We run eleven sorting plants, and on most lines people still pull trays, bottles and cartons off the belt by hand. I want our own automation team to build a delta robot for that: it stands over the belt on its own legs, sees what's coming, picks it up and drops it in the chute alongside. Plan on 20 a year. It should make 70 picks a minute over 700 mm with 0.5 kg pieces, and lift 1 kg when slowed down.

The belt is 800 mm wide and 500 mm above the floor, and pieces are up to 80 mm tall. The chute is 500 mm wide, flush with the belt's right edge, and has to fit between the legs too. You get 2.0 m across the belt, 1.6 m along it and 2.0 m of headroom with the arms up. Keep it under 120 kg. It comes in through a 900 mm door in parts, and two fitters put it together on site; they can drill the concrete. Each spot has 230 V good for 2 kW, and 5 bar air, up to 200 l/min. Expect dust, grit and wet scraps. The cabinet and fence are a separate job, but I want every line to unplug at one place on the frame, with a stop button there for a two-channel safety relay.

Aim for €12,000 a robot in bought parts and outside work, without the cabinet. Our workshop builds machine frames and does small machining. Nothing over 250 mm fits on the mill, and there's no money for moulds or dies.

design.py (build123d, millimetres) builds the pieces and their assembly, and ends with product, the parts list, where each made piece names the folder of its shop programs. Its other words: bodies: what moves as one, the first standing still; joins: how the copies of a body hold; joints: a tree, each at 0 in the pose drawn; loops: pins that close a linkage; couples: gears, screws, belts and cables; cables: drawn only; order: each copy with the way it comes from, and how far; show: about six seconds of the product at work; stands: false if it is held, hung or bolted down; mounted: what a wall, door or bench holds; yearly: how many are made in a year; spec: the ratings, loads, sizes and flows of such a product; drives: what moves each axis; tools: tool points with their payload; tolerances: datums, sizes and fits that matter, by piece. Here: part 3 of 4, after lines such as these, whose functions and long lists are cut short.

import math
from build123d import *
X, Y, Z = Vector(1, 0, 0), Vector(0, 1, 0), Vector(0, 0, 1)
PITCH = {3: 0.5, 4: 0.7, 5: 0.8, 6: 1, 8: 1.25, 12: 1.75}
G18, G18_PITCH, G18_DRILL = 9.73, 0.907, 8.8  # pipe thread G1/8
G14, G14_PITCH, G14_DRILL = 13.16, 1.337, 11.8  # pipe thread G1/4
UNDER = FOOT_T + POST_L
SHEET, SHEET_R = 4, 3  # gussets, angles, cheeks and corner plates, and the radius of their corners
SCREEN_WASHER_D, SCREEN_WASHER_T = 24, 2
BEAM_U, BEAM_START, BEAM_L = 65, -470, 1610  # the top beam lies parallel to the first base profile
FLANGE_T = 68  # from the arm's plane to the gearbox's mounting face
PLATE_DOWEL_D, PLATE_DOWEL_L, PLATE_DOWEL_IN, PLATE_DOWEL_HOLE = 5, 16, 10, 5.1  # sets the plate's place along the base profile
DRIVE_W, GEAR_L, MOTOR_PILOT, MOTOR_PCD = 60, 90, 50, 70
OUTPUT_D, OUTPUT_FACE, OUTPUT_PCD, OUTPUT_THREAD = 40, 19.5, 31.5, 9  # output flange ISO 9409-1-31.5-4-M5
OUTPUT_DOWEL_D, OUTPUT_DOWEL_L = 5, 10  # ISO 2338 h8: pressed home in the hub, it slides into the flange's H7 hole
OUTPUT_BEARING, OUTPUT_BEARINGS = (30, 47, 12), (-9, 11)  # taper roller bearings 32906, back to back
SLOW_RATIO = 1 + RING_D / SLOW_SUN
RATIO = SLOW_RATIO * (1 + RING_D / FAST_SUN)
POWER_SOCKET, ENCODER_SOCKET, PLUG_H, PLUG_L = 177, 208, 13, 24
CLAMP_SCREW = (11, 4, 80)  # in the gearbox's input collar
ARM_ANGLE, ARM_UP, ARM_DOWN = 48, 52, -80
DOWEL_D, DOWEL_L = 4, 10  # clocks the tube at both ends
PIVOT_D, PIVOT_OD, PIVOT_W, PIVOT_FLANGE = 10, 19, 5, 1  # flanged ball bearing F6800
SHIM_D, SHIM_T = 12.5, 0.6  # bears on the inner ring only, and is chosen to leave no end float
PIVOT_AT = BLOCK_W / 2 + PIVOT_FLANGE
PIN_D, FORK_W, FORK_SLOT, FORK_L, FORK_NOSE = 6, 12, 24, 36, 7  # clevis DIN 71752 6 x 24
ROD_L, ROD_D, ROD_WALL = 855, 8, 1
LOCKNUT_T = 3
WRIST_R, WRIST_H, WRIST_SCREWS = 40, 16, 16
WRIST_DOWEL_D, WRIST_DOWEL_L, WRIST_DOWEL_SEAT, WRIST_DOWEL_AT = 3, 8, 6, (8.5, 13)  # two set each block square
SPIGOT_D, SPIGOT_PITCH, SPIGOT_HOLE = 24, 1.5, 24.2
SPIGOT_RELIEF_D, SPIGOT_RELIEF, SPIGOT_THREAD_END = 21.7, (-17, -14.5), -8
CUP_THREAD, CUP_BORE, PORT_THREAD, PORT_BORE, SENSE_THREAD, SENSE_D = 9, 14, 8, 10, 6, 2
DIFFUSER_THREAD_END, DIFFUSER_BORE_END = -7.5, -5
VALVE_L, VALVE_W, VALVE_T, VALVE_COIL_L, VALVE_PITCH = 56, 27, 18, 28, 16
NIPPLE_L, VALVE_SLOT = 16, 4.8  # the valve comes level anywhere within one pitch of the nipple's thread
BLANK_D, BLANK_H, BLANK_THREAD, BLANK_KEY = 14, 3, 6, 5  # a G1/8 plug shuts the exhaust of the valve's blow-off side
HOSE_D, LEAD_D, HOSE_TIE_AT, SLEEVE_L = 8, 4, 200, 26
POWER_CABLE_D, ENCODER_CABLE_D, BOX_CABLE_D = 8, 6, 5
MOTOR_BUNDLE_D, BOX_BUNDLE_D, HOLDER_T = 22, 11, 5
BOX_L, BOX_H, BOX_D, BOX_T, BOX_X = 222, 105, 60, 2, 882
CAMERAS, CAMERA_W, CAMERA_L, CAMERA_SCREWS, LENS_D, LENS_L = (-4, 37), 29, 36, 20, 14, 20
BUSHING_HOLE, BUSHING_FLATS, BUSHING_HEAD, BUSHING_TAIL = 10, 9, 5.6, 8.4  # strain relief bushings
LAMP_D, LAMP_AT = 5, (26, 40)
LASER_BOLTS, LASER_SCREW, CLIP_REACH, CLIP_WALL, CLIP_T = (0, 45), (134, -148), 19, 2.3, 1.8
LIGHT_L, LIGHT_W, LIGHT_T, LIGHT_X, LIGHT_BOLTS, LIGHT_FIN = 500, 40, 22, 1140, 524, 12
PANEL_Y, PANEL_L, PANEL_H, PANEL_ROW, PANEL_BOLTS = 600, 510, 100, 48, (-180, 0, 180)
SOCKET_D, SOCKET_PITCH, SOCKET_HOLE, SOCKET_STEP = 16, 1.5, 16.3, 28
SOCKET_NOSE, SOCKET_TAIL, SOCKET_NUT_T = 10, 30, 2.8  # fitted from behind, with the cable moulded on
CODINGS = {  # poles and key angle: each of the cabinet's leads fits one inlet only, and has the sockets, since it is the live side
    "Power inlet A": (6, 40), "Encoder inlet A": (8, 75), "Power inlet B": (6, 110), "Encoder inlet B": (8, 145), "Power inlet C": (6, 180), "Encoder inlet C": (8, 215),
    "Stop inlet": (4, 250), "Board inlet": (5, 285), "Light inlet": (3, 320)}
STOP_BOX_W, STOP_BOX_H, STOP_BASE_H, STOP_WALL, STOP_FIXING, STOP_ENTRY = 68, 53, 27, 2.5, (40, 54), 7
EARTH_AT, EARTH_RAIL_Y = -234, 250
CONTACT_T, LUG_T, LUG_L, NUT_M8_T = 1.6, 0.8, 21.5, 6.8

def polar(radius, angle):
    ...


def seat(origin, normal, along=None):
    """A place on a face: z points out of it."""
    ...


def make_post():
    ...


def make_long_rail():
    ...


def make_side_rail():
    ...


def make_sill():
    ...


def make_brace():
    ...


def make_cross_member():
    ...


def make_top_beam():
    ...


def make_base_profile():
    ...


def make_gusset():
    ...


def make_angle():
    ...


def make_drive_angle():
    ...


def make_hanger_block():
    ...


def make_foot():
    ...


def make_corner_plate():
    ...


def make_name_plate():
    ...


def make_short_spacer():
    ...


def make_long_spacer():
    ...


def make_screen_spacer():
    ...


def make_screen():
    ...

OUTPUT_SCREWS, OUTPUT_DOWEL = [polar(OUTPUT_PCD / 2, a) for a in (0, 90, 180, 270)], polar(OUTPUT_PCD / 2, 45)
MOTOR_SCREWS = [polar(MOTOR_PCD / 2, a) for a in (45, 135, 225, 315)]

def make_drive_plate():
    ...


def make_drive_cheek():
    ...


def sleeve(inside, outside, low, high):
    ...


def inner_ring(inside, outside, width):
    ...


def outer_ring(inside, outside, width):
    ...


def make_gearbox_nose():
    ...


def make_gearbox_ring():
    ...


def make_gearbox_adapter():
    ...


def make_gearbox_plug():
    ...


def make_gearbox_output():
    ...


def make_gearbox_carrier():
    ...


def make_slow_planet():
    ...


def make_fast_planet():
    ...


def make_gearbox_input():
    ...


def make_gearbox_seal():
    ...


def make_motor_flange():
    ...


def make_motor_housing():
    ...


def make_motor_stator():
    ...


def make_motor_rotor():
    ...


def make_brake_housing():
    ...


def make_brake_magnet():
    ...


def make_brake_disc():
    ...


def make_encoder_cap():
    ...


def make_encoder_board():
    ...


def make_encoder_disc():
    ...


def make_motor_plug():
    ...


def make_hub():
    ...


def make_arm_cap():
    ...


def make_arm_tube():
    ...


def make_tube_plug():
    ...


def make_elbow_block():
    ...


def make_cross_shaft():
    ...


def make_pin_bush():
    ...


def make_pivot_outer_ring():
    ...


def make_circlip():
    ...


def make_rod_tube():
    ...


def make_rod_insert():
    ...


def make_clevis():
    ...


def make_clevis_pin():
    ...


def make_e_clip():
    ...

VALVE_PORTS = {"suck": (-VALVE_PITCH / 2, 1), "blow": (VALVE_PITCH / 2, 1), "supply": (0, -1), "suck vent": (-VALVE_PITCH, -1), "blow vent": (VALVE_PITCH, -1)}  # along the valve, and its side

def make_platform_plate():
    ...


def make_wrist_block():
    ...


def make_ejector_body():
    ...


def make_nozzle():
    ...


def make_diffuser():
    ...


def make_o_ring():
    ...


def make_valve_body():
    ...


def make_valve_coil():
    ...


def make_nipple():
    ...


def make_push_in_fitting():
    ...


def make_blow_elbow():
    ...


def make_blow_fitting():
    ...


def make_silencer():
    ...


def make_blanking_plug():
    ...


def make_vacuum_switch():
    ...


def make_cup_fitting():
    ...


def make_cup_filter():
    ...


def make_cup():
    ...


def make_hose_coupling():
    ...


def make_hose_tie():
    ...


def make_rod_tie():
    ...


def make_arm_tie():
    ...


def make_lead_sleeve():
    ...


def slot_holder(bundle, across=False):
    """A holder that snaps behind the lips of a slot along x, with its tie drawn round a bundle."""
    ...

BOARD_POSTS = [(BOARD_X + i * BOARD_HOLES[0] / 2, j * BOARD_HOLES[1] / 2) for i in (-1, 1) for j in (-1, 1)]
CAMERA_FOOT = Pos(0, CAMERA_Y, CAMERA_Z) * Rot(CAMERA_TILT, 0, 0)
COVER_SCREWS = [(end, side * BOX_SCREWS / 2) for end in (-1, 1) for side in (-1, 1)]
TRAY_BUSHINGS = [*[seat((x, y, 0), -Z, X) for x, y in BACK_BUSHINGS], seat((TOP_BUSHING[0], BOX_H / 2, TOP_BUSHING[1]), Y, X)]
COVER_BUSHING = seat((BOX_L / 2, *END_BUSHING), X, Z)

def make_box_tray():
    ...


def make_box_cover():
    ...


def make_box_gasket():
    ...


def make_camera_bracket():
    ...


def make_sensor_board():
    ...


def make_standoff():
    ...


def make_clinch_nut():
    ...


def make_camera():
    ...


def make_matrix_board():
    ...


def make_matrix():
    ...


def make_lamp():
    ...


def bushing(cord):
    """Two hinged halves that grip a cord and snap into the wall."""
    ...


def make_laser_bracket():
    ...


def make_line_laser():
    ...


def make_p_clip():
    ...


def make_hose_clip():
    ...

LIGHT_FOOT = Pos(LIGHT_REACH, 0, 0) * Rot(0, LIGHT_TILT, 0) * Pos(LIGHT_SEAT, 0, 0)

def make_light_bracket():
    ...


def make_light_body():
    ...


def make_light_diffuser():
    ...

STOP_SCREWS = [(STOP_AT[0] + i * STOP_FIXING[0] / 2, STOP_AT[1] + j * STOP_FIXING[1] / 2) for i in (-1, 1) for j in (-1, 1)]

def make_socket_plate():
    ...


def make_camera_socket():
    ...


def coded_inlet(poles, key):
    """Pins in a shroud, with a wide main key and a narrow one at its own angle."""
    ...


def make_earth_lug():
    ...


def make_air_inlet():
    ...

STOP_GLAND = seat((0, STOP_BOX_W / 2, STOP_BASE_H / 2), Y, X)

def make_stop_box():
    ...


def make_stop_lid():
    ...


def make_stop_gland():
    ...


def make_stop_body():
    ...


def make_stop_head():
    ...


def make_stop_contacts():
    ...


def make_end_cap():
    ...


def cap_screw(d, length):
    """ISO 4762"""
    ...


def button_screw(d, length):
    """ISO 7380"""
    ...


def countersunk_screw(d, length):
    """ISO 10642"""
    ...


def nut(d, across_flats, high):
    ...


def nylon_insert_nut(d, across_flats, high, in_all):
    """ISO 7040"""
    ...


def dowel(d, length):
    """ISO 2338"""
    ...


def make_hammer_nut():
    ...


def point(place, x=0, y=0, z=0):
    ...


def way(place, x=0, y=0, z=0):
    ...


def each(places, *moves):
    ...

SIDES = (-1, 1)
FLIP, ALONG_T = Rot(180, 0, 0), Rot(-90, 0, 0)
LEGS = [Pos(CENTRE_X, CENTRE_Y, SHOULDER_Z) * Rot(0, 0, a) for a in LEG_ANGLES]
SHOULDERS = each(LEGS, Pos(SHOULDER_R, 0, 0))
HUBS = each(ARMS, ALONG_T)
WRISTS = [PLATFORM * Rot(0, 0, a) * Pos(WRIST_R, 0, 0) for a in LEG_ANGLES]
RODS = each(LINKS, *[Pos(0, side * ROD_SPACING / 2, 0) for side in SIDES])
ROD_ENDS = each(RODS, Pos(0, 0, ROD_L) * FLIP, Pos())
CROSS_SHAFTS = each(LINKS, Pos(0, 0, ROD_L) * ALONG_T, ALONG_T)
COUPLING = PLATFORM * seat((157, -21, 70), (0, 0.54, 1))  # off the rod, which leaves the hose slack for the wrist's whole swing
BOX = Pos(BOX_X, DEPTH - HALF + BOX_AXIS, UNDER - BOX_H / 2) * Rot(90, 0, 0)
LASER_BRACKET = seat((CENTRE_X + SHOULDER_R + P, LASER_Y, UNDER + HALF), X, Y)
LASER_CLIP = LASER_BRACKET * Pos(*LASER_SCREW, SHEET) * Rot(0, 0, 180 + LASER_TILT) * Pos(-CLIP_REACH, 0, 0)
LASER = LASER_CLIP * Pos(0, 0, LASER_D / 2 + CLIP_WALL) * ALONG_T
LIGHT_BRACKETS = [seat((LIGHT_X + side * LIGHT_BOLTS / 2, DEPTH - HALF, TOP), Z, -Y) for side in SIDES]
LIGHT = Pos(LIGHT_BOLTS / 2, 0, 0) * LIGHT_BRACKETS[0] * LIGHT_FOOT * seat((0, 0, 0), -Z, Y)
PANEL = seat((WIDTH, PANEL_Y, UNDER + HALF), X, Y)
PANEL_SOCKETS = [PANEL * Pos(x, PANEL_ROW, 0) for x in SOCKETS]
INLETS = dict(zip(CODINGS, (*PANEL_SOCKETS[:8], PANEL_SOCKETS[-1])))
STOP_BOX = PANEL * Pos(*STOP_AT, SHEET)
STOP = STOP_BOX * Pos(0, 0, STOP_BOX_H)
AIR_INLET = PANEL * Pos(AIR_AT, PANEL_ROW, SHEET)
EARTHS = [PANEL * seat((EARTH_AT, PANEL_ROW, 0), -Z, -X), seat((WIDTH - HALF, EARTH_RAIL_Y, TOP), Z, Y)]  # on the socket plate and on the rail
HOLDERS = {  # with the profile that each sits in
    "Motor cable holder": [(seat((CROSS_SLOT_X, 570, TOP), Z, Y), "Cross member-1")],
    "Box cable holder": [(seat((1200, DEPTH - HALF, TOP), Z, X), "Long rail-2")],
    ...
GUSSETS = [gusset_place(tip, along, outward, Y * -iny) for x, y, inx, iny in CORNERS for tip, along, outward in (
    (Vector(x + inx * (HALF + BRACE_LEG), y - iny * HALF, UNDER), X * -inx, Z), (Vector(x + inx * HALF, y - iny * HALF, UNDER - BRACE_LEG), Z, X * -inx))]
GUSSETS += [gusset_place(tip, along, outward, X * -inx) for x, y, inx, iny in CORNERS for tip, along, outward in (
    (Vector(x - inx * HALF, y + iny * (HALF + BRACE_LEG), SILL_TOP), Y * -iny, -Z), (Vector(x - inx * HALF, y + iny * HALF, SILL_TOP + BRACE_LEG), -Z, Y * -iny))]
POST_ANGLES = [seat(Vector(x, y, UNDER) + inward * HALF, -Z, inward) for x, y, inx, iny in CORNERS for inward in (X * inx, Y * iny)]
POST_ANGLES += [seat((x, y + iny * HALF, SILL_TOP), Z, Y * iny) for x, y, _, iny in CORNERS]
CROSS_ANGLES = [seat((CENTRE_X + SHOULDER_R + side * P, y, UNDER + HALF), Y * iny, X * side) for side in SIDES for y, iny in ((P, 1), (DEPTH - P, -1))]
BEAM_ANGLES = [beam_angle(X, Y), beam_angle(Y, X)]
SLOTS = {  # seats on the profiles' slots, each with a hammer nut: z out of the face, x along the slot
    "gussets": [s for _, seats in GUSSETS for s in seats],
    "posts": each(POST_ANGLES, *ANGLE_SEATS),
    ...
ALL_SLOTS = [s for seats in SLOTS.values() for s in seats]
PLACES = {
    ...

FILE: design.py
    "Lamp": [BOX * seat((BOX_L / 2 - BOX_T - 1, *LAMP_AT), X, Y)],
    "Cable bushing": each([BOX], *TRAY_BUSHINGS[:-1]),
    "Lead bushing": each([BOX], TRAY_BUSHINGS[-1], COVER_BUSHING),
    "Laser bracket": [LASER_BRACKET],
    "P-clip": [LASER_CLIP],
    "Clip screw": [LASER_CLIP * Pos(CLIP_REACH, 0, CLIP_T)],
    "Clip nut": [LASER_BRACKET * Pos(*LASER_SCREW, 0) * FLIP],
    "Line laser": [LASER],
    "Light bracket": LIGHT_BRACKETS,
    "Light screw": [LIGHT * Pos(side * LIGHT_BOLTS / 2, 0, SHEET) for side in SIDES],
    "Light nut": each(LIGHT_BRACKETS, LIGHT_FOOT * Pos(0, 0, SHEET)),
    "Light body": [LIGHT],
    "Light diffuser": [LIGHT],
    "Socket plate": [PANEL],
    **{name: [place] for name, place in INLETS.items()},
    "Camera socket": PANEL_SOCKETS[8:10],
    "Air inlet": [AIR_INLET],
    "Socket nut": each(PANEL_SOCKETS, Pos(0, 0, SHEET)) + [AIR_INLET * Pos(0, 0, -SHEET) * FLIP],
    "Contact washer": each(EARTHS, Pos(), Pos(0, 0, CONTACT_T + LUG_T)),
    "Earth lug": each(EARTHS, Pos(0, 0, CONTACT_T)),
    "Earth stud": [EARTHS[0] * Pos(0, 0, 2 * CONTACT_T + LUG_T)],
    "Earth nut": [PANEL * Pos(EARTH_AT, PANEL_ROW, SHEET + i * NUT_M8_T) for i in range(2)],
    "Stop box": [STOP_BOX],
    "Stop screw": [PANEL * Pos(x, y, SHEET + STOP_WALL) for x, y in STOP_SCREWS],
    "Stop gland": [STOP_BOX * STOP_GLAND],
    "Stop lid": [STOP_BOX],
    "Stop body": [STOP],
    "Stop head": [STOP],
    "Stop contacts": [STOP],
}


def placed(name, piece):
    return [place * piece for place in PLACES[name]]


if __name__ == "__main__":
    assembly = Compound(children=[
        *placed("Foot", make_foot()),  # Foot
        *placed("Foot screw", countersunk_screw(12, 35)),  # Foot screw
        *placed("Post", make_post()),  # Post
        *placed("Side rail", make_side_rail()),  # Side rail
        *placed("End cap", make_end_cap()),  # End cap
        *placed("Long rail", make_long_rail()),  # Long rail
        *placed("Sill", make_sill()),  # Sill
        *placed("Brace", make_brace()),  # Brace
        *placed("Gusset", make_gusset()),  # Gusset
        *placed("Angle", make_angle()),  # Angle
        *placed("Drive angle", make_drive_angle()),  # Drive angle
        *placed("Cross member", make_cross_member()),  # Cross member
        *placed("Top beam", make_top_beam()),  # Top beam
        *placed("Name plate", make_name_plate()),  # Name plate
        *placed("Screen", make_screen()),  # Screen
        *placed("Screen spacer", make_screen_spacer()),  # Screen spacer
        *placed("Screen washer", sleeve(8.4, SCREEN_WASHER_D, 0, SCREEN_WASHER_T)),  # Screen washer
        *placed("Screen screw", button_screw(8, 25)),  # Screen screw
        *placed("Base profile", make_base_profile()),  # Base profile
        *placed("Corner plate", make_corner_plate()),  # Corner plate
        *placed("Short spacer", make_short_spacer()),  # Short spacer
        *placed("Long spacer", make_long_spacer()),  # Long spacer
        *placed("Hanger block", make_hanger_block()),  # Hanger block
        *placed("Short hanger screw", cap_screw(8, 55)),  # Short hanger screw
        *placed("Long hanger screw", cap_screw(8, 100)),  # Long hanger screw
        *placed("Hammer nut", make_hammer_nut()),  # Hammer nut
        *placed("Frame screw", button_screw(8, 16)),  # Frame screw
        *placed("Drive plate", make_drive_plate()),  # Drive plate
        *placed("Plate dowel", dowel(PLATE_DOWEL_D, PLATE_DOWEL_L)),  # Plate dowel
        *placed("Drive cheek", make_drive_cheek()),  # Drive cheek
        *placed("Cheek screw", cap_screw(4, 12)),  # Cheek screw
        *placed("Plate screw", button_screw(8, 25)),  # Plate screw
        *placed("Plate nut", nylon_insert_nut(8, 13, NUT_M8_T, 9.2)),  # Plate nut
        *placed("Gearbox screw", cap_screw(4, 12)),  # Gearbox screw
        *placed("Gearbox nose", make_gearbox_nose()),  # Gearbox nose
        *placed("Gearbox ring", make_gearbox_ring()),  # Gearbox ring
        *placed("Gearbox adapter", make_gearbox_adapter()),  # Gearbox adapter
        *placed("Gearbox plug", make_gearbox_plug()),  # Gearbox plug
        *placed("Gearbox seal", make_gearbox_seal()),  # Gearbox seal
        *placed("Output bearing outer ring", outer_ring(*OUTPUT_BEARING)),  # Output bearing outer ring
        *placed("Output bearing inner ring", inner_ring(*OUTPUT_BEARING)),  # Output bearing inner ring
        *placed("Input bearing outer ring", outer_ring(20, 32, 7)),  # Input bearing outer ring
        *placed("Input bearing inner ring", inner_ring(20, 32, 7)),  # Input bearing inner ring
        *placed("Gearbox output", make_gearbox_output()),  # Gearbox output
        *placed("Slow planet", make_slow_planet()),  # Slow planet
        *placed("Gearbox carrier", make_gearbox_carrier()),  # Gearbox carrier
        *placed("Fast planet", make_fast_planet()),  # Fast planet
        *placed("Gearbox input", make_gearbox_input()),  # Gearbox input
        *placed("Clamp screw", cap_screw(4, 12)),  # Clamp screw
        *placed("Motor screw", cap_screw(5, 25)),  # Motor screw
        *placed("Motor flange", make_motor_flange()),  # Motor flange
        *placed("Motor housing", make_motor_housing()),  # Motor housing
        *placed("Motor stator", make_motor_stator()),  # Motor stator
        *placed("Motor rotor", make_motor_rotor()),  # Motor rotor
        *placed("Front bearing outer ring", outer_ring(15, 35, 11)),  # Front bearing outer ring
        *placed("Front bearing inner ring", inner_ring(15, 35, 11)),  # Front bearing inner ring
        *placed("Rear bearing outer ring", outer_ring(12, 28, 8)),  # Rear bearing outer ring
        *placed("Rear bearing inner ring", inner_ring(12, 28, 8)),  # Rear bearing inner ring
        *placed("Brake housing", make_brake_housing()),  # Brake housing
        *placed("Brake magnet", make_brake_magnet()),  # Brake magnet
        *placed("Brake disc", make_brake_disc()),  # Brake disc
        *placed("Encoder cap", make_encoder_cap()),  # Encoder cap
        *placed("Encoder board", make_encoder_board()),  # Encoder board
        *placed("Encoder disc", make_encoder_disc()),  # Encoder disc
        *placed("Motor plug", make_motor_plug()),  # Motor plug
        *placed("Flange dowel", dowel(OUTPUT_DOWEL_D, OUTPUT_DOWEL_L)),  # Flange dowel
        *placed("Hub", make_hub()),  # Hub
        *placed("Hub screw", cap_screw(5, 35)),  # Hub screw
        *placed("Arm tube", make_arm_tube()),  # Arm tube
        *placed("Tube plug", make_tube_plug()),  # Tube plug
        *placed("Arm cap", make_arm_cap()),  # Arm cap
        *placed("Cap screw", cap_screw(5, 30)),  # Cap screw
        *placed("Dowel", dowel(DOWEL_D, DOWEL_L)),  # Dowel
        *placed("Elbow block", make_elbow_block()),  # Elbow block
        *placed("Elbow screw", cap_screw(5, 20)),  # Elbow screw
        *placed("Cross shaft", make_cross_shaft()),  # Cross shaft
        *placed("Pin bush", make_pin_bush()),  # Pin bush
        *placed("Pivot outer ring", make_pivot_outer_ring()),  # Pivot outer ring
        *placed("Pivot inner ring", inner_ring(PIVOT_D, PIVOT_OD, PIVOT_W)),  # Pivot inner ring
        *placed("Shim", sleeve(PIVOT_D + 0.1, SHIM_D, 0, SHIM_T)),  # Shim
        *placed("Circlip", make_circlip()),  # Circlip
        *placed("Clevis", make_clevis()),  # Clevis
        *placed("Clevis pin", make_clevis_pin()),  # Clevis pin
        *placed("E-clip", make_e_clip()),  # E-clip
        *placed("Locknut", nut(6, 10, LOCKNUT_T)),  # Locknut
        *placed("Rod insert", make_rod_insert()),  # Rod insert
        *placed("Rod tube", make_rod_tube()),  # Rod tube
        *placed("Platform plate", make_platform_plate()),  # Platform plate
        *placed("Wrist block", make_wrist_block()),  # Wrist block
        *placed("Block screw", countersunk_screw(4, 10)),  # Block screw
        *placed("Block dowel", dowel(WRIST_DOWEL_D, WRIST_DOWEL_L)),  # Block dowel
        *placed("Ejector body", make_ejector_body()),  # Ejector body
        *placed("Nozzle", make_nozzle()),  # Nozzle
        *placed("O-ring", make_o_ring()),  # O-ring
        *placed("Diffuser", make_diffuser()),  # Diffuser
        *placed("Nipple", make_nipple()),  # Nipple
        *placed("Valve body", make_valve_body()),  # Valve body
        *placed("Valve coil", make_valve_coil()),  # Valve coil
        *placed("Valve screw", cap_screw(3, 25)),  # Valve screw
        *placed("Valve nut", nut(3, 5.5, 2.4)),  # Valve nut
        *placed("Push-in fitting", make_push_in_fitting()),  # Push-in fitting
        *placed("Silencer", make_silencer()),  # Silencer
        *placed("Blanking plug", make_blanking_plug()),  # Blanking plug
        *placed("Blow elbow", make_blow_elbow()),  # Blow elbow
        *placed("Blow fitting", make_blow_fitting()),  # Blow fitting
        *placed("Vacuum switch", make_vacuum_switch()),  # Vacuum switch
        *placed("Cup fitting", make_cup_fitting()),  # Cup fitting
        *placed("Cup filter", make_cup_filter()),  # Cup filter
        *placed("Cup", make_cup()),  # Cup
        *placed("Hose coupling", make_hose_coupling()),  # Hose coupling
        *placed("Hose tie", make_hose_tie()),  # Hose tie
        *placed("Hose clip", make_hose_clip()),  # Hose clip
        *placed("Hose clip screw", button_screw(8, 12)),  # Hose clip screw
        *placed("Rod tie", make_rod_tie()),  # Rod tie
        *placed("Arm tie", make_arm_tie()),  # Arm tie
        *placed("Lead sleeve", make_lead_sleeve()),  # Lead sleeve
        *placed("Motor cable holder", slot_holder(MOTOR_BUNDLE_D, across=True)),  # Motor cable holder
        *placed("Box cable holder", slot_holder(BOX_BUNDLE_D)),  # Box cable holder
        *placed("Lead holder", slot_holder(LEAD_D)),  # Lead holder
        *placed("Hose holder", slot_holder(HOSE_D)),  # Hose holder
        *placed("Box tray", make_box_tray()),  # Box tray
        *placed("Box cover", make_box_cover()),  # Box cover
        *placed("Box gasket", make_box_gasket()),  # Box gasket
        *placed("Box screw", button_screw(8, 12)),  # Box screw
        *placed("Standoff", make_standoff()),  # Standoff
        *placed("Clinch nut", make_clinch_nut()),  # Clinch nut
        *placed("Small screw", button_screw(3, 6)),  # Small screw
        *placed("Sensor board", make_sensor_board()),  # Sensor board
        *placed("Camera bracket", make_camera_bracket()),  # Camera bracket
        *placed("Camera", make_camera()),  # Camera
        *placed("Matrix board", make_matrix_board()),  # Matrix board
        *placed("Matrix", make_matrix()),  # Matrix
        *placed("Lamp", make_lamp()),  # Lamp
        *placed("Cable bushing", bushing(BOX_CABLE_D)),  # Cable bushing
        *placed("Lead bushing", bushing(LEAD_D)),  # Lead bushing
        *placed("Laser bracket", make_laser_bracket()),  # Laser bracket
        *placed("P-clip", make_p_clip()),  # P-clip
        *placed("Clip screw", button_screw(5, 16)),  # Clip screw
        *placed("Clip nut", nylon_insert_nut(5, 8, 4.7, 6.2)),  # Clip nut
        *placed("Line laser", make_line_laser()),  # Line laser
        *placed("Light bracket", make_light_bracket()),  # Light bracket
        *placed("Light screw", button_screw(8, 20)),  # Light screw
        *placed("Light nut", nylon_insert_nut(8, 13, NUT_M8_T, 9.2)),  # Light nut
        *placed("Light body", make_light_body()),  # Light body
        *placed("Light diffuser", make_light_diffuser()),  # Light diffuser
        *placed("Socket plate", make_socket_plate()),  # Socket plate
        *placed("Power inlet A", coded_inlet(*CODINGS["Power inlet A"])),  # Power inlet A
        *placed("Encoder inlet A", coded_inlet(*CODINGS["Encoder inlet A"])),  # Encoder inlet A
        *placed("Power inlet B", coded_inlet(*CODINGS["Power inlet B"])),  # Power inlet B
        *placed("Encoder inlet B", coded_inlet(*CODINGS["Encoder inlet B"])),  # Encoder inlet B
        *placed("Power inlet C", coded_inlet(*CODINGS["Power inlet C"])),  # Power inlet C
        *placed("Encoder inlet C", coded_inlet(*CODINGS["Encoder inlet C"])),  # Encoder inlet C
        *placed("Stop inlet", coded_inlet(*CODINGS["Stop inlet"])),  # Stop inlet
        *placed("Board inlet", coded_inlet(*CODINGS["Board inlet"])),  # Board inlet
        *placed("Light inlet", coded_inlet(*CODINGS["Light inlet"])),  # Light inlet
        *placed("Camera socket", make_camera_socket()),  # Camera socket
        *placed("Air inlet", make_air_inlet()),  # Air inlet
        *placed("Socket nut", nut(SOCKET_D, 19, SOCKET_NUT_T)),  # Socket nut
        *placed("Contact washer", sleeve(8.4, 16, 0, CONTACT_T)),  # Contact washer
        *placed("Earth lug", make_earth_lug()),  # Earth lug
        *placed("Earth stud", button_screw(8, 25)),  # Earth stud
        *placed("Earth nut", nut(8, 13, NUT_M8_T)),  # Earth nut
        *placed("Stop box", make_stop_box()),  # Stop box
        *placed("Stop screw", cap_screw(4, 6)),  # Stop screw
        *placed("Stop gland", make_stop_gland()),  # Stop gland
        *placed("Stop lid", make_stop_lid()),  # Stop lid
        *placed("Stop body", make_stop_body()),  # Stop body
        *placed("Stop head", make_stop_head()),  # Stop head
        *placed("Stop contacts", make_stop_contacts()),  # Stop contacts
    ])


# ---------------------------------------------------------------- the product

def xyz(vector):
    return [round(v, 5) for v in vector]


def copies(name, *picks):
    return [f"{name}-{i + 1}" for i in picks or range(len(PLACES[name]))]


def copy(name, i=0):
    return copies(name, i)[0]


def share(name, k, of=3):
    """The numbers of the copies that belong to leg, rod or shaft k."""
    count = len(PLACES[name]) // of
    return range(k * count, (k + 1) * count)


def shares(names, k, of=3):
    return [c for name in names for c in copies(name, *share(name, k, of))]


def thread(male, d, start, end, pitch=None):
    return {"male": male, "d": d, "pitch": pitch or PITCH[d], "from": list(start), "to": list(end)}


def made(material, finish, *names):
    return {name: {"folder": name.lower().replace(" ", "_"), "material": material, "finish": finish} for name in names}


def bought(sold_as, material, finish, grams, *threads, **words):
    return {"bought": sold_as, "material": material, "finish": finish, "grams": grams, **({"threads": list(threads)} if threads else {}), **words}


ALUMINIUM, STEEL, BEARING_STEEL, BRASS = "aluminium 6061-T6", "steel C45", "bearing steel 100Cr6", "brass C360"
BRIGHT, GREY, BLACK = "aluminium", "#9aa5a0 paint", "#1c1d20 paint"
GEARBOX = "planetary gearbox size 64, flange output on taper roller bearings, two stages, 20:1, 5 arcmin, 40 N m rated, 80 N m peak, 110 N m tilting, IP65"
MOTOR = "AC servo motor 60 mm, 230 V 600 W, 1.9 N m, 3000 rpm, with 24 V brake and 17-bit multi-turn absolute encoder without battery, IP65"
PIVOT = "flanged ball bearing F6800-2RS, 10 x 19 x 5"
VALVE_UNIT = "solenoid valve 5/3, closed centre, both coils at one end, G1/8, 24 V 3 W, 8 bar"
CUP_UNIT = "bellows suction cup 58 mm, 4.5 folds, with G1/4 fitting and filter disc"
MATRIX_UNIT = "red LED matrix module 8 x 8, 38 mm, 5 V 1 W, with driver"
LIGHT_UNIT = "LED light bar 500 mm, 24 V 36 W, 4000 lm, beam 90 x 40 degrees, IP65"
STOP_UNIT = "emergency stop station 68 x 68, 40 mm head, twist release, 2 NC contacts, 24 V 3 A, IP66"
TIE = "cable tie, PA6"
SOCKET_THREAD = thread(True, SOCKET_D, (0, 0, 0), (0, 0, SOCKET_NOSE), SOCKET_PITCH)

PIECES = {
    **made("aluminium 6063-T6", BRIGHT, "Post", "Side rail", "Long rail", "Sill", "Brace", "Cross member", "Top beam", "Base profile"),
    **made("mild steel S235", GREY, "Foot", "Gusset", "Angle", "Drive angle", "Corner plate", "Drive cheek", "Laser bracket", "Light bracket", "Socket plate"),
    **made("mild steel S235", "zinc steel", "Hanger block"),
    **made("steel DC01", "#7d8082 paint", "Box tray", "Box cover", "Camera bracket"),
    **made("aluminium 5052-H32", "#9fd4a8 paint", "Name plate"),
    **made("PC", "#dce9ee plastic", "Screen"),
    **made(ALUMINIUM, BRIGHT, "Short spacer", "Long spacer", "Screen spacer", "Drive plate", "Arm cap", "Elbow block", "Wrist block", "Platform plate", "Ejector body", "Diffuser"),
    **made("aluminium 7075-T6", BRIGHT, "Hub"),
    **made("structural steel S355", BLACK, "Arm tube"),
    **made("stainless steel 304", "stainless steel", "Rod tube"),
    **made("stainless steel 303", "stainless steel", "Rod insert", "Cross shaft"),
    **made(BRASS, "brass", "Nozzle"),
    **made("FR4", "green plastic", "Sensor board"),
    **{name: {"bought": size, **({"finish": "zinc steel"} if "screw" in name else {})} for name, size in {
        "Foot screw": "ISO10642 M12x35", "Frame screw": "ISO7380 M8x16", "Box screw": "ISO7380 M8x12", "Plate screw": "ISO7380 M8x25", "Plate nut": "ISO7040 M8",
        "Short hanger screw": "ISO4762 M8x55", "Long hanger screw": "ISO4762 M8x100", "Cheek screw": "ISO4762 M4x12", "Clamp screw": "ISO4762 M4x12", "Gearbox screw": "ISO4762 M4x12",
        "Motor screw": "ISO4762 M5x25", "Hub screw": "ISO4762 M5x35", "Cap screw": "ISO4762 M5x30", "Elbow screw": "ISO4762 M5x20", "Valve screw": "ISO4762 M3x25",
        "Block screw": "ISO10642 M4x10", "Small screw": "ISO7380 M3x6", "Clip screw": "ISO7380 M5x16", "Clip nut": "ISO7040 M5", "Valve nut": "ISO4032 M3", "Locknut": "ISO4035 M6", "E-clip": "DIN6799 4",
        "Plate dowel": "ISO2338 5x16", "Flange dowel": "ISO2338 5x10", "Block dowel": "ISO2338 3x8", "Hose clip screw": "ISO7380 M8x12", "Light screw": "ISO7380 M8x20", "Light nut": "ISO7040 M8", "Screen screw": "ISO7380 M8x25",
        "Stop screw": "ISO4762 M4x6", "Stop gland": "GLAND M12",
        "Dowel": "ISO2338 4x10", "O-ring": "ORING 17x1.5", "Standoff": "STANDOFF M3x8", "Clinch nut": "CLINCH M3", "Earth stud": "ISO7380 M8x25", "Earth nut": "ISO4032 M8"}.items()},
    "Hammer nut": bought("hammer nut for profile 45, slot 10, M8, steel, with ribs that bite through the oxide", "mild steel S235", "zinc steel", 6.6, thread(False, 8, (0, 0, 2.5), (0, 0, -6))),
    "End cap": bought("end cap for profile 45 x 45, slot 10", "PA6", "#3a423c plastic", 8),
    "Tube plug": bought("ribbed round plug for tube 22 x 2", "LDPE", "black plastic", 1.1, flexible=True),
    "Shim": bought("bearing shim ring 10 x 12.5, from a set of 0.4 to 0.8 in steps of 0.05", "stainless steel 304", "stainless steel", 0.2),
    "Circlip": bought("shaft circlip DIN 471 10 x 1, groove 9.6 x 1.1", "spring steel", "blackened steel", 0.4),

    "Gearbox nose": bought(GEARBOX, STEEL, BLACK, 480),
    "Gearbox ring": bought(GEARBOX, "alloy steel 42CrMo4", BLACK, 195),
    "Gearbox adapter": bought(GEARBOX, ALUMINIUM, BLACK, 205, *[thread(False, 5, (x, y, GEAR_L), (x, y, GEAR_L - 12)) for x, y in MOTOR_SCREWS]),
    "Gearbox seal": bought(GEARBOX, "rubber NBR", "black rubber", 6),
    "Gearbox plug": bought(GEARBOX, "LDPE", "black plastic", 0.3),
    "Gearbox output": bought(GEARBOX, "alloy steel 42CrMo4", "steel", 360, *[thread(False, 5, (x, y, -OUTPUT_FACE), (x, y, OUTPUT_THREAD - OUTPUT_FACE)) for x, y in OUTPUT_SCREWS]),
    "Gearbox carrier": bought(GEARBOX, "case-hardening steel 16MnCr5", "steel", 95),
    "Gearbox input": bought(GEARBOX, "case-hardening steel 16MnCr5", "steel", 83, thread(False, 4, (CLAMP_SCREW[0], -0.5, CLAMP_SCREW[2]), (CLAMP_SCREW[0], -10, CLAMP_SCREW[2]))),
    "Slow planet": bought(GEARBOX, "case-hardening steel 16MnCr5", "steel", 16),
    "Fast planet": bought(GEARBOX, "case-hardening steel 16MnCr5", "steel", 17),
    "Output bearing outer ring": bought(GEARBOX, BEARING_STEEL, "steel", 48),
    "Output bearing inner ring": bought(GEARBOX, BEARING_STEEL, "steel", 26),
    "Input bearing outer ring": bought(GEARBOX, BEARING_STEEL, "steel", 12),
    "Input bearing inner ring": bought(GEARBOX, BEARING_STEEL, "steel", 6),

    "Motor flange": bought(MOTOR, ALUMINIUM, "#8b8d96 paint", 125),
    "Motor housing": bought(MOTOR, ALUMINIUM, "#4a4d5a paint", 320),
    "Motor stator": bought(MOTOR, "electrical steel M270-35A", "copper", 780),
    "Motor rotor": bought(MOTOR, STEEL, "steel", 500),
    "Front bearing outer ring": bought(MOTOR, BEARING_STEEL, "steel", 32),
    "Front bearing inner ring": bought(MOTOR, BEARING_STEEL, "steel", 13),
    "Rear bearing outer ring": bought(MOTOR, BEARING_STEEL, "steel", 16),
    "Rear bearing inner ring": bought(MOTOR, BEARING_STEEL, "steel", 6),
    "Brake housing": bought(MOTOR, ALUMINIUM, "#4a4d5a paint", 180),
    "Brake magnet": bought(MOTOR, "mild steel S235", "blackened steel", 250),
    "Brake disc": bought(MOTOR, "phenolic laminate", "brown plastic", 8),
    "Encoder cap": bought(MOTOR, "PA6-GF30", "black plastic", 32),
    "Encoder board": bought(MOTOR, "FR4", "green plastic", 11),
    "Encoder disc": bought(MOTOR, ALUMINIUM, BRIGHT, 4),
    "Motor plug": bought("keyed round plug for a 60 mm servo motor, IP65", "PA6", "black plastic", 12),

    "Pivot outer ring": bought(PIVOT, BEARING_STEEL, "steel", 4.2),
    "Pivot inner ring": bought(PIVOT, BEARING_STEEL, "steel", 1.9),
    "Clevis": bought("clevis DIN 71752 G 6 x 24, M6, yellow zinc", "free-cutting steel 11SMnPb30", "#a3925e paint", 22, thread(False, 6, (0, 0, FORK_L), (0, 0, FORK_SLOT))),
    "Pin bush": bought("dry-running plain bush 6 x 7 x 6", "PA6-GF30", "dark grey plastic", 0.1),
    "Clevis pin": bought("grooved clevis pin 6 mm for a clevis 6 x 24, hardened", STEEL, "zinc steel", 3.8),

    # The fittings' captive sealing rings, and the sealant on both ends of the nipple, are not drawn
    "Valve body": bought(VALVE_UNIT, ALUMINIUM, BRIGHT, 58, *[thread(False, G18, (x, side * VALVE_W / 2, VALVE_T / 2), (x, side * (VALVE_W / 2 - PORT_THREAD), VALVE_T / 2), G18_PITCH)
                                                             for x, side in VALVE_PORTS.values()]),
    "Valve coil": bought(VALVE_UNIT, "PA6-GF30", "black plastic", 60),
    "Nipple": bought("hexagon nipple G1/8, 28 mm", BRASS, "nickel", 19, thread(True, G18, (0, 0, 0), (0, 0, -6), G18_PITCH), thread(True, G18, (0, 0, NIPPLE_L), (0, 0, NIPPLE_L + 6), G18_PITCH)),
    "Push-in fitting": bought("push-in pneumatic fitting G1/8, 8 mm tube, straight, 10 bar", BRASS, "nickel", 16, thread(True, G18, (0, 0, 0), (0, 0, -6), G18_PITCH)),
    "Silencer": bought("flat sintered silencer G1/8", BRASS, "brass", 7, thread(True, G18, (0, 0, 0), (0, 0, -6), G18_PITCH)),
    "Blanking plug": bought("blanking plug G1/8 with captive sealing ring, hexagon socket 5, vacuum to 10 bar", BRASS, "nickel", 7, thread(True, G18, (0, 0, 0), (0, 0, -BLANK_THREAD), G18_PITCH)),
    "Blow elbow": bought("push-in swivel elbow G1/8, 4 mm tube, 10 bar", BRASS, "nickel", 14, thread(True, G18, (0, 0, 0), (0, 0, -6), G18_PITCH)),
    "Blow fitting": bought("push-in pneumatic fitting M5, 4 mm tube, straight, 10 bar", BRASS, "nickel", 6, thread(True, 5, (0, 0, 0), (0, 0, -4))),
    "Vacuum switch": bought("vacuum switch M5, 24 V PNP, -1 to 0 bar, bears 6 bar", BRASS, "nickel", 12, thread(True, 5, (0, 0, 0), (0, 0, -4.5))),
    "Cup fitting": bought(CUP_UNIT, ALUMINIUM, BRIGHT, 18, thread(True, G14, (0, 0, 0), (0, 0, 8), G14_PITCH)),
    "Cup filter": bought(CUP_UNIT, "stainless steel 304", "stainless steel", 2.8),
    "Cup": bought(CUP_UNIT, "silicone", "#18b850 rubber", 33),
    "Hose coupling": bought("quick coupling for 8 mm hose, with spring guards, 10 bar", BRASS, "nickel", 55),
    "Hose tie": bought(f"{TIE}, 4.8 mm", "PA6", "black plastic", 0.4, flexible=True),
    "Rod tie": bought(f"{TIE}, 2.5 mm", "PA6", "black plastic", 0.2, flexible=True),
    "Arm tie": bought(f"{TIE}, 3.6 mm", "PA6", "black plastic", 0.4, flexible=True),
    "Lead sleeve": bought("adhesive tape, wound round rod and lead", "PVC", "#e8e4d0 plastic", 1, flexible=True),
    **{name: bought(f"snap-in cable holder for slot 10, with a tie for {d} mm", "PA6", "black plastic", 3)
       for name, d in zip(HOLDERS, (MOTOR_BUNDLE_D, BOX_BUNDLE_D, LEAD_D, HOSE_D))},
    "Hose clip": bought("rubber-lined P-clip 8 mm, band 20 wide, M8", "stainless steel 304", "zinc steel", 10),
    "Box gasket": bought("self-adhesive EPDM foam strip 6 x 3", "foam", "black rubber", 0.6),

    "Camera": bought("GigE colour camera 29 mm with a 4 mm lens, 84 x 68 degrees, PoE 48 V 3 W", ALUMINIUM, BLACK, 85, *[thread(False, 3, (side * CAMERA_SCREWS / 2, 0, 0), (side * CAMERA_SCREWS / 2, 0, 6)) for side in SIDES]),
    "Matrix board": bought(MATRIX_UNIT, "FR4", "blue plastic", 7),
    "Matrix": bought(MATRIX_UNIT, "PC", "#ff2a3c plastic", 13),
    "Lamp": {"bought": "LED 5", "finish": "blue plastic"},
    **{name: bought(f"strain relief bushing, hole 10 x 9, round cord {d}", "PA6", "black plastic", 1) for name, d in (("Cable bushing", BOX_CABLE_D), ("Lead bushing", LEAD_D))},
    "P-clip": bought("rubber-lined P-clip 22 mm, M5", "stainless steel 304", "zinc steel", 11),
    "Line laser": bought("red line laser module 22 x 100, 90 degree fan, 5 V 0.5 W, class 2M", ALUMINIUM, BLACK, 80),
    "Light body": bought(LIGHT_UNIT, ALUMINIUM, BRIGHT, 480),
    "Light diffuser": bought(LIGHT_UNIT, "PC", "white plastic", 120),
    **{name: bought(f"round panel plug M16, male, {poles} poles, key at {key} degrees, {'630 V 8 A' if 'Power' in name else '60 V 3 A'}, rear mount, moulded cable, IP67",
                    BRASS, "nickel", 24, SOCKET_THREAD) for name, (poles, key) in CODINGS.items()},
    "Camera socket": bought("panel socket M12 X-coded, 8 poles, 60 V 0.5 A, rear mount, moulded cable, IP67", BRASS, "nickel", 22, SOCKET_THREAD),
    "Socket nut": bought("hex lock nut M16x1.5, 19 across flats, 2.8 high", BRASS, "nickel", 3.1, thread(False, SOCKET_D, (0, 0, 0), (0, 0, SOCKET_NUT_T), SOCKET_PITCH)),
    "Contact washer": bought("serrated contact washer M8, 8.4 x 16 x 1.6", "spring steel", "zinc steel", 1.8),
    "Screen washer": bought("large washer M8, 8.4 x 24 x 2", "mild steel S235", "zinc steel", 6.2),
    "Earth lug": bought("crimp ring terminal M8, blue, 1.5-2.5 mm2", "copper", "tin", 1.2),
    "Air inlet": bought("push-in bulkhead union, 8 mm tube, M16, 10 bar", BRASS, "nickel", 38, thread(True, SOCKET_D, (0, 0, 0), (0, 0, -18), SOCKET_PITCH)),
    "Stop box": bought(STOP_UNIT, "PC", "grey plastic", 34, thread(False, 12, (0, STOP_BOX_W / 2, STOP_BASE_H / 2), (0, STOP_BOX_W / 2 - STOP_ENTRY, STOP_BASE_H / 2), 1.5)),
    "Stop lid": bought(STOP_UNIT, "PC", "yellow plastic", 36),
    "Stop body": bought(STOP_UNIT, "PA6", "yellow plastic", 14),
    "Stop head": bought(STOP_UNIT, "PA6", "red plastic", 18),
    "Stop contacts": bought(STOP_UNIT, "PA6", "black plastic", 32),
}
PIECES["Ejector body"]["threads"] = [thread(True, SPIGOT_D, (0, 0, SPIGOT_THREAD_END), (0, 0, SPIGOT_RELIEF[1]), SPIGOT_PITCH)]
PIECES["Diffuser"]["threads"] = [thread(False, SPIGOT_D, (0, 0, -WRIST_H), (0, 0, DIFFUSER_THREAD_END), SPIGOT_PITCH)]

GEARBOX_PARTS = [name for name, piece in PIECES.items() if piece.get("bought") == GEARBOX and name != "Gearbox plug"]
MOTOR_PARTS = [name for name, piece in PIECES.items() if piece.get("bought") == MOTOR]
ROD_PARTS = ["Rod tube", "Rod insert", "Locknut", "Clevis", "Clevis pin", "E-clip"]
SHAFT_PARTS = ["Cross shaft", "Pin bush", "Pivot inner ring", "Shim", "Circlip"]
PLATFORM_PARTS = ["Platform plate", "Wrist block", "Block screw", "Block dowel", "Ejector body", "Nozzle", "O-ring", "Diffuser", "Nipple", "Valve body", "Valve coil", "Valve screw", "Valve nut",
                  "Push-in fitting", "Silencer", "Blanking plug", "Blow elbow", "Blow fitting", "Vacuum switch", "Cup fitting", "Cup filter", "Cup"]
ROD_NAMES = [f"rod {k + 1}{side}" for k in range(3) for side in "ab"]

BODIES = {"frame": copies("Post"), "platform": [c for name in PLATFORM_PARTS for c in copies(name)]}
JOINTS, LOOPS, COUPLES, DRIVES = [], [], [], []
JOINS = [[copy("Name plate"), copy("Long rail"), "glue"],  # double-sided tape
         [copy("Nozzle"), copy("Ejector body"), "press"], [copy("P-clip"), copy("Line laser"), "clamp"],
         [copy("Lamp"), copy("Box cover"), "glue"], [copy("Hose tie"), copy("Rod tube", 3), "tie"], [copy("Lead sleeve"), copy("Rod tube", 4), "glue"],
         [copy("Light diffuser"), copy("Light body"), "glue"],  # bonded by the light's maker
         *[[holder, profile, "snap"] for name, seats in HOLDERS.items() for holder, (_, profile) in zip(copies(name), seats)],
         *[[tie, copy("Rod tube", 4), "tie"] for tie in copies("Rod tie")], *[[tie, copy("Arm tube", 2), "tie"] for tie in copies("Arm tie")],
         *[[cap, copy("Side rail", i // 2), "press"] for i, cap in enumerate(copies("End cap"))],
         *[[post, copy("Box tray" if i < len(BOARD_POSTS) else "Box cover"), "press"] for i, post in enumerate(copies("Standoff"))],  # clinched, as are the nuts
         *[[clinch, copy("Box tray" if i < len(COVER_SCREWS) else "Camera bracket"), "press"] for i, clinch in enumerate(copies("Clinch nut"))],
         *[[strip, copy("Box cover"), "glue"] for strip in copies("Box gasket")],
         *[[pin, copy("Wrist block", i // 2), "press"] for i, pin in enumerate(copies("Block dowel"))],
         *[[relief, copy("Box tray"), "snap"] for relief in copies("Cable bushing") + copies("Lead bushing", 0)], [copy("Lead bushing", 1), copy("Box cover"), "snap"],
         *[[bush, copy("Cross shaft", i // 2), "press"] for i, bush in enumerate(copies("Pin bush"))],
         *[[insert, copy("Rod tube", i // 2), "glue"] for i, insert in enumerate(copies("Rod insert"))],
         *[[clip, pin, "snap"] for clip, pin in zip(copies("E-clip"), copies("Clevis pin"))],
         *[[clip, copy("Cross shaft", i // 2), "snap"] for i, clip in enumerate(copies("Circlip"))]]

def hinge(name, on, moves, place, axis, **words):
    return {"name": name, "type": "hinge", "on": on, "moves": moves, "at": xyz(place.position), "axis": xyz(way(place, *axis)), **words}


for k in range(3):
    n = k + 1
    arm, rotor, carrier, elbow, wrist, shoulder = (f"{word} {n}" for word in ("arm", "rotor", "carrier", "elbow shaft", "wrist shaft", "shoulder"))
    BODIES[arm] = shares(["Hub", "Flange dowel", "Hub screw", "Arm tube", "Tube plug", "Arm cap", "Cap screw", "Dowel", "Elbow block", "Elbow screw",
                          "Gearbox output", "Slow planet", "Output bearing inner ring"], k) + shares(["Pivot outer ring"], 2 * k, 6)
    BODIES[rotor] = shares(["Motor rotor", "Front bearing inner ring", "Rear bearing inner ring", "Brake disc", "Encoder disc", "Gearbox input", "Clamp screw", "Input bearing inner ring"], k)
    BODIES[carrier] = shares(["Gearbox carrier", "Fast planet"], k)
    BODIES[elbow], BODIES[wrist] = shares(SHAFT_PARTS, 2 * k, 6), shares(SHAFT_PARTS, 2 * k + 1, 6)
    BODIES["platform"] += shares(["Pivot outer ring"], 2 * k + 1, 6)
    # Each arm has its whole range with the two others level. The belt runs along y, from the back. At work the controller keeps the platform 500 to 800
    # under the shoulders, and within 400 of the centre down to 600, widening to 580 at 700, so that no pair of rods lies flat. From the centre, it also keeps
    # x over -292 (the conveyor's wall), y within 450 (the rods pass the braces by 29) and x + y over -250 (the hose passes arm 2).
    # The base hangs left of the gantry's middle, so the lip covers 930 across the belt, from x 112 to 1042.
    JOINTS += [hinge(shoulder, "frame", arm, SHOULDERS[k], (0, -1, 0), range=[ARM_DOWN - ARM_ANGLE, ARM_UP - ARM_ANGLE],
                     after={f"shoulder {other + 1}": -ARM_ANGLE for other in range(3) if other != k}),
               hinge(f"motor {n}", "frame", rotor, SHOULDERS[k] * Pos(0, FLANGE_T + GEAR_L, 0), (0, -1, 0)),
               hinge(f"first stage {n}", "frame", carrier, SHOULDERS[k] * Pos(0, FLANGE_T + GEAR_L / 2, 0), (0, -1, 0)),
               hinge(f"elbow {n}", arm, elbow, CROSS_SHAFTS[2 * k], (0, 0, 1))]
    a, b = share("Rod tube", k)
    for r in (a, b):
        BODIES[ROD_NAMES[r]] = shares(ROD_PARTS, r, 6)
        JOINTS.append(hinge(f"{ROD_NAMES[r]} top", elbow, ROD_NAMES[r], RODS[r] * Pos(0, 0, ROD_L), (1, 0, 0)))
    JOINTS.append(hinge(f"{ROD_NAMES[a]} foot", ROD_NAMES[a], wrist, RODS[a], (1, 0, 0)))
    LOOPS.append({"between": [ROD_NAMES[b], wrist], "at": xyz(RODS[b].position), "axis": xyz(way(RODS[b], 1))})
    if k:
        LOOPS += [{"between": [wrist, "platform"], "at": xyz(point(WRISTS[k], y=side * (PIVOT_AT - PIVOT_W / 2))), "axis": xyz(way(WRISTS[k], y=1))} for side in SIDES]
    else:
        JOINTS.append(hinge("wrist", wrist, "platform", WRISTS[k], (0, 1, 0)))
    COUPLES += [{"follows": f"first stage {n}", "drive": shoulder, "ratio": SLOW_RATIO, "between": [copy("Gearbox carrier", k), copy("Slow planet", 3 * k)], "unit": True},
                {"follows": f"motor {n}", "drive": f"first stage {n}", "ratio": RATIO / SLOW_RATIO, "between": [copy("Gearbox input", k), copy("Fast planet", 3 * k)], "unit": True}]
    # The hub's four screws, class 12.9 at 10 kN each, carry 95 N m by friction, and its dowel only clocks it.
    DRIVES.append({"joint": shoulder, "by": [copy("Motor stator", k), copy("Motor rotor", k)], "rated": 36, "peak": 75, "speed": 900, "brake": True})
    JOINS += [[copy("Gearbox input", k), copy("Motor rotor", k), "clamp"], [copy("Arm cap", k), copy("Arm tube", k), "clamp"], [copy("Elbow block", k), copy("Arm tube", k), "clamp"],
              [copy("Flange dowel", k), copy("Hub", k), "press"], [copy("Plate dowel", k), copy("Drive plate", k), "press"],
              [copy("Dowel", 2 * k), copy("Arm cap", k), "press"], [copy("Dowel", 2 * k + 1), copy("Elbow block", k), "press"],
              *[[ring_, copy(block, k), "press"] for j, block in enumerate(("Elbow block", "Wrist block")) for ring_ in shares(["Pivot outer ring"], 2 * k + j, 6)],
              *[[plug, copy("Arm tube", k), "press"] for plug in shares(["Tube plug"], k)],
              *[[plug, copy(socket, k), "press"] for plug, socket in zip(shares(["Motor plug"], k), ("Brake housing", "Encoder cap"))]]  # each plug is locked by its screw ring
BODIES["coupling"] = copies("Hose coupling")
JOINTS.append(hinge("hose coupling", ROD_NAMES[3], "coupling", COUPLING, (0, 0, 1), slack=True))  # it hangs in the hose, between platform and rod
BODIES["arm 3"] += copies("Arm tie")
BODIES[ROD_NAMES[3]] += copies("Hose tie")
BODIES[ROD_NAMES[4]] += copies("Rod tie") + copies("Lead sleeve")


# ---------------------------------------------------------------- order of assembly
# Every screw gets medium threadlocker, except those through polycarbonate, which it would crack: they have a nylon patch. Every air thread gets its ring or sealant.
# The frame's and the hangers' M8 are tightened to 15 N m, the screen's to 3, the arm caps' M5 to 5.
# The plates of the frame are left bare of powder, and greased, where they bear on a profile and under the screws' heads.
# A magnetic rod carries each of the beam's hanger blocks along the middle hollow, and holds it until its screw is through.
# At the end each arm is pinned level through its hub's zero hole, and its drive stores that count.

def put(name, i=0, local=(0, 0, 1), travel=30, together=None):
    """One copy, or the copies of a unit, brought in along a direction of its own."""
    return {"put": together or [copy(name, i)], "from": xyz(way(PLACES[name][i], *local)), "travel": travel}


def put_all(name, picks=None, local=(0, 0, 1), travel=30):
    """Copies that come from one side go in one step."""
    steps = {}
    for i in range(len(PLACES[name])) if picks is None else picks:
        step = put(name, i, local, travel)
        steps.setdefault(tuple(step["from"]), {**step, "put": []})["put"] += step["put"]
    return list(steps.values())


def put_each(name, picks=None, local=(0, 0, 1), travel=30):
    return [put(name, i, local, travel) for i in picks or range(len(PLACES[name]))]


def first(*names):
    return {"put": list(names)}


def group(name, steps, direction, travel):
    return [{"group": name, "steps": steps}, {"put": [f"@{name}"], "from": xyz(direction), "travel": travel}]


def slots(kind, start=0, end=None):
    before = sum(len(SLOTS[key]) for key in list(SLOTS)[:list(SLOTS).index(kind)])
    return list(range(before, before + len(SLOTS[kind])))[start:end]


def nuts(numbers):
    """Hammer nuts are dropped into their slot and turned a quarter."""
    return [{**put("Hammer nut", i, travel=15), "turn": {"at": xyz(ALL_SLOTS[i].position), "axis": xyz(way(ALL_SLOTS[i], z=1)), "angle": 90}} for i in numbers]


def bolted(numbers, *plates):
    return [*nuts(numbers), *plates, *put_each("Frame screw", numbers, travel=20)]


def angles(start, count):
    return put_all("Angle", range(start, start + count), (1, 0, 1), 20)


def pivot(shaft):
    """Two bearings, a cross shaft, its shims, circlips and bushes go into an elbow or wrist block."""
    ends = share("Circlip", shaft, 6)
    return [*[put("Pivot outer ring", i, (0, 0, -1), 10, [copy("Pivot outer ring", i), copy("Pivot inner ring", i)]) for i in ends],
            put("Cross shaft", shaft, travel=75), *[put("Shim", i, (0, 0, -1), 35) for i in ends],
            *[put("Circlip", i, (0, 0, -1), 35) for i in ends], *put_all("Pin bush", ends, travel=10)]


def wound(name):
    return {"put": copies(name), "in_place": "tied"}


GANTRY_STEPS = [
    *[step for i in range(4) for step in group(f"post {i + 1}", [first(copy("Post", i)), put("Foot", i, (0, 0, -1)), put("Foot screw", i, travel=40)], Z, 30)],
    *put_all("Side rail", local=(0, -1, 0)), *put_all("End cap"), *put_all("Long rail", local=(0, 1, 0), travel=60), *put_all("Sill", local=(0, -1, 0), travel=60),
    *bolted(slots("posts"), *angles(0, len(POST_ANGLES))),
    *put_all("Brace", local=(-1, 0, 0)),
    *bolted(slots("gussets"), *[{"put": [copy("Gusset", i)], "from": xyz(way(seats[0], z=1)), "travel": 20} for i, (_, seats) in enumerate(GUSSETS)]),
    *group("cross member", [first(copy("Cross member")), *put_all("Hanger block", (0, 1), (1, 0, 0), 500)], Z, 60),
    *bolted(slots("cross member"), *angles(len(POST_ANGLES), len(CROSS_ANGLES))),
    put("Name plate"),
]
BASE_STEPS = [
    first(copy("Base profile")), *put_each("Base profile", (1, 2), (0, -1, 0), 60),
    *nuts(slots("hangers")),
    *bolted(slots("corners"), *put_all("Corner plate", (0, 2, 4), (0, 0, -1)), *put_all("Corner plate", (1, 3, 5))),
    *bolted(slots("drive angles"), *put_all("Drive angle")),
    *[step for k in range(3) for step in group(f"drive plate {k + 1}", [first(copy("Drive plate", k)), put("Plate dowel", k, travel=15)], -Z, 60)],
    *put_all("Plate screw"), *put_all("Plate nut"),
    *bolted(slots("cheeks"), *put_all("Drive cheek", (0, 2, 4), (0, 0, -1)), *put_all("Drive cheek", (1, 3, 5))),
    *put_all("Cheek screw"), *put_all("Short spacer"), *put_all("Long spacer"),
]
HANGING_STEPS = [
    *group("base", BASE_STEPS, -Z, 100), *put_all("Short hanger screw", travel=80),
    put("Top beam", local=(1, 0, 0)), *put_all("Hanger block", range(2, 6), (-1, 0, 0), BEAM_L / 2), *put_all("Long hanger screw", travel=170),
    *bolted(slots("beam"), *angles(len(POST_ANGLES + CROSS_ANGLES), len(BEAM_ANGLES))),
]


def motor_screw_step(i):
    """Into the groove along the motor's corner, where an angled key or a 250 mm bit turns it."""
    place = PLACES["Motor screw"][i]
    return {"put": [copy("Motor screw", i)], "path": [xyz(way(place, z=28)), xyz(way(place, math.copysign(60, MOTOR_SCREWS[i % 4][0])))]}


def drive_steps(k):
    return [put("Gearbox nose", k, travel=45, together=shares(GEARBOX_PARTS, k)), *put_all("Gearbox screw", share("Gearbox screw", k), travel=GEAR_L + 20),
            put("Motor flange", k, travel=40, together=shares(MOTOR_PARTS, k)), *[motor_screw_step(i) for i in share("Motor screw", k)], put("Clamp screw", k, travel=45),
            put("Gearbox plug", k, travel=10), *put_all("Motor plug", share("Motor plug", k), travel=15),
            *group(f"hub {k + 1}", [first(copy("Hub", k)), put("Flange dowel", k, travel=15)], way(HUBS[k], z=-1), 40), *put_all("Hub screw", share("Hub screw", k), travel=60)]


def arm_steps(k):
    arm = [first(copy("Elbow block", k)), *pivot(2 * k), put("Arm tube", k, (0, 0, -1), 40), put("Dowel", 2 * k + 1, (0, 0, -1), 15), put("Elbow screw", k),
           *put_each("Tube plug", share("Tube plug", k), travel=15)]
    return [*group(f"arm {k + 1}", arm, way(HUBS[k], z=-1), 30), put("Arm cap", k, (0, 0, -1)), put("Dowel", 2 * k, (0, 0, -1), 15), *put_all("Cap screw", share("Cap screw", k), travel=35)]


def rod_steps(r):
    """Both ends are bonded in on a jig, whose two pins hold the forks parallel and the rod's length to 0.1; the locknuts are tightened there."""
    ends, rod = share("Clevis", r, 6), [first(copy("Rod tube", r))]
    for i in ends:
        rod += group(f"rod end {i + 1}", [first(copy("Rod insert", i)), put("Locknut", i, (0, 0, -1), 20), put("Clevis", i, (0, 0, -1), 20)], way(ROD_ENDS[i], z=-1), 30)
    path = [xyz(way(RODS[r], y=SIDES[r % 2] * 16)), xyz(way(RODS[r], z=ROD_L))]
    return [{"group": ROD_NAMES[r], "steps": rod}, {"put": [f"@{ROD_NAMES[r]}"], "path": path}, *put_all("Clevis pin", ends, travel=17), *put_all("E-clip", ends, (-1, 0, 0), 10)]


PLATFORM_STEPS = [
    first(copy("Platform plate")),
    *[step for k in range(3) for step in group(f"wrist {k + 1}", [first(copy("Wrist block", k)), *pivot(2 * k + 1), *put_all("Block dowel", share("Block dowel", k), (0, 0, -1), 10)], Z, 30)],
    *put_all("Block screw", travel=15),
    *group("ejector", [first(copy("Ejector body")), put("Nozzle"), put("O-ring", travel=10), put("Vacuum switch", travel=10), put("Blow fitting", travel=10), put("Nipple", travel=10),
                       *group("valve", [first(copy("Valve body"), copy("Valve coil")), put("Blow elbow", travel=10), put("Push-in fitting", travel=10),
                                        put("Silencer", travel=10), put("Blanking plug", travel=10)], X, 10)], -Z, 30),
    put("Diffuser", travel=35), *put_all("Valve screw"), *put_all("Valve nut", travel=10),
    put("Cup", local=(0, 0, -1), travel=15, together=[copy("Cup fitting"), copy("Cup filter"), copy("Cup")]),
]
BOX_STEPS = [
    first(copy("Box tray")), *put_all("Standoff", range(4), (0, 0, -1), 12), *put_all("Clinch nut", range(4), travel=8), *put_all("Cable bushing", travel=12), put("Lead bushing", travel=12),
    {"group": "cameras", "steps": [first(copy("Camera bracket")), *put_all("Clinch nut", (4, 5), travel=8), *put_all("Camera"), *put_all("Small screw", range(6, 10), travel=8)]},
    {"put": ["@cameras"], "path": [xyz(way(BOX * CAMERA_FOOT, y=18)), xyz(way(BOX, z=65))]}, *put_all("Small screw", (14, 15), travel=12),
]
COVER_STEPS = [
    first(copy("Box cover")), *put_all("Standoff", (4, 5), (0, 0, -1), 12), put("Matrix", local=(0, 0, -1), travel=15, together=[copy("Matrix board"), copy("Matrix")]),
    *put_all("Small screw", (4, 5), travel=12), put("Lamp", local=(0, 0, -1), travel=12), put("Lead bushing", 1, travel=12), *put_all("Box gasket", local=(0, 0, -1), travel=70),
]
FITTING_STEPS = [
    *nuts(slots("box")), *group("box", BOX_STEPS, -Z, 30), *put_each("Box screw", travel=15), put("Sensor board", travel=60), *put_all("Small screw", range(4), travel=60),
    *group("cover", COVER_STEPS, way(BOX, z=1), 70), *put_all("Small screw", range(10, 14), travel=12),
    *bolted(slots("fittings"), put("Laser bracket"), *put_all("Light bracket"), put("Socket plate")),
    put("Light body", together=[copy("Light body"), copy("Light diffuser")]), *put_all("Light screw", travel=25), *put_all("Light nut", travel=15),
    *nuts(slots("hose")), put("Hose clip"), put("Hose clip screw", travel=20),
    *group("laser", [first(copy("Line laser")), put("P-clip", local=(0, 1, 0), travel=50)], X, 30), put("Clip screw", travel=20), put("Clip nut", travel=15),
    *[step for name in (*INLETS, "Camera socket") for step in put_all(name, local=(0, 0, -1), travel=20)], put("Air inlet", travel=25), *put_all("Socket nut", travel=20),
    *bolted(slots("earth"), *put_all("Contact washer", (0, 2), travel=10), *put_all("Earth lug", travel=10), *put_all("Contact washer", (1, 3), travel=10)),
    put("Earth stud"), *put_each("Earth nut"), *[step for name in HOLDERS for step in put_all(name, travel=12)],
    put("Stop box"), *put_all("Stop screw"), put("Stop gland", travel=12),
    put("Stop lid", travel=60, together=[copy(name) for name in ("Stop lid", "Stop body", "Stop head", "Stop contacts")]),
    put("Hose coupling", local=(1, 0, 0)), wound("Hose tie"), wound("Arm tie"), wound("Rod tie"), wound("Lead sleeve"),
    *nuts(slots("screen")), *put_all("Screen spacer", travel=20), put("Screen"), *put_all("Screen washer", travel=15), *put_all("Screen screw"),
]
ORDER = [*GANTRY_STEPS, *HANGING_STEPS, *[step for k in range(3) for step in drive_steps(k) + arm_steps(k)], *group("platform", PLATFORM_STEPS, -Z, 60),
         *[step for r in range(6) for step in rod_steps(r)], *FITTING_STEPS]


# ---------------------------------------------------------------- cables and hose

def via(body, place, *points):
    return [(body, point(place, *p), None) for p in points]


def port(body, place, at, heading):
    return [(body, point(place, *at), way(place, *heading))]


def cable(d, finish, stations):
    """A smooth line through its stations; where none is given, it heads from the one before to the next."""
    at = [p for _, p, _ in stations]
    headings = [heading or (at[i + 1] - p).normalized() + (p - at[i - 1]).normalized() for i, (_, p, heading) in enumerate(stations)]
    return {"d": d, "finish": finish, "through": [[body, xyz(p), xyz(heading.normalized())] for (body, p, _), heading in zip(stations, headings)]}


ROOM = Pos(0, 0, UNDER)  # heights of the lines run from the rails' underside
OUT, IN = (0, 0, 1), (0, 0, -1)


def to_socket(i):
    return port("frame", PANEL_SOCKETS[i], (0, 0, -SOCKET_TAIL - 25), OUT) + port("frame", PANEL_SOCKETS[i], (0, 0, -SOCKET_TAIL), OUT)


def through_bushing(name, i):
    return [s for z in (-BUSHING_TAIL, BUSHING_HEAD) for s in port("frame", PLACES[name][i], (0, 0, z), OUT)]


def through_holder(name, i, bundle, d, angle=0, turned=0):
    """A cable of diameter d in the tie of a holder; turned: the angle from the slot to the cable."""
    across, up = polar((bundle - d) / 2, angle)
    return port("frame", PLACES[name][i] * Rot(0, 0, turned), (0, across, HOLDER_T + bundle / 2 + up), (1, 0, 0))


def motor_cable(i):
    """Up through the base, through the holder on the cross member, and in a loose sag to the socket plate."""
    k, second = divmod(i, 2)
    plug, lane, d = PLACES["Motor plug"][i], (0, 1, 4, 5, 2, 3)[i], (POWER_CABLE_D, ENCODER_CABLE_D)[second]
    y, sag = 553 + 9 * lane, (38, 4, 22, 42, 12, 30)[i]
    rise = [(100 - 8 * second, 265, 14 + 22 * second), (72 - 10 * second, 170, 40 + 14 * second), (58 - 14 * second, 95, 66 + 6 * second)]
    over = [(462, y + 35, -15), (492, y + 10, 30), (555, y, 58)]
    away = [(830, y - 95, 32), (1010, y - 150, 2 - sag / 2), (1230, y - 165, 4 - sag), (1440, y - 145 + 12 * lane, 38 - sag / 2)]
    return cable(d, "black rubber", port("frame", plug, (PLUG_L - 8, 0, PLUG_H), (1, 0, 0)) + port("frame", plug, (PLUG_L + 4, 0, PLUG_H), (1, 0, 0)) + via("frame", LEGS[k], *rise)
                 + via("frame", ROOM, *over) + through_holder("Motor cable holder", 0, MOTOR_BUNDLE_D, d, 180 + 60 * lane, -90) + via("frame", ROOM, *away) + to_socket(lane))
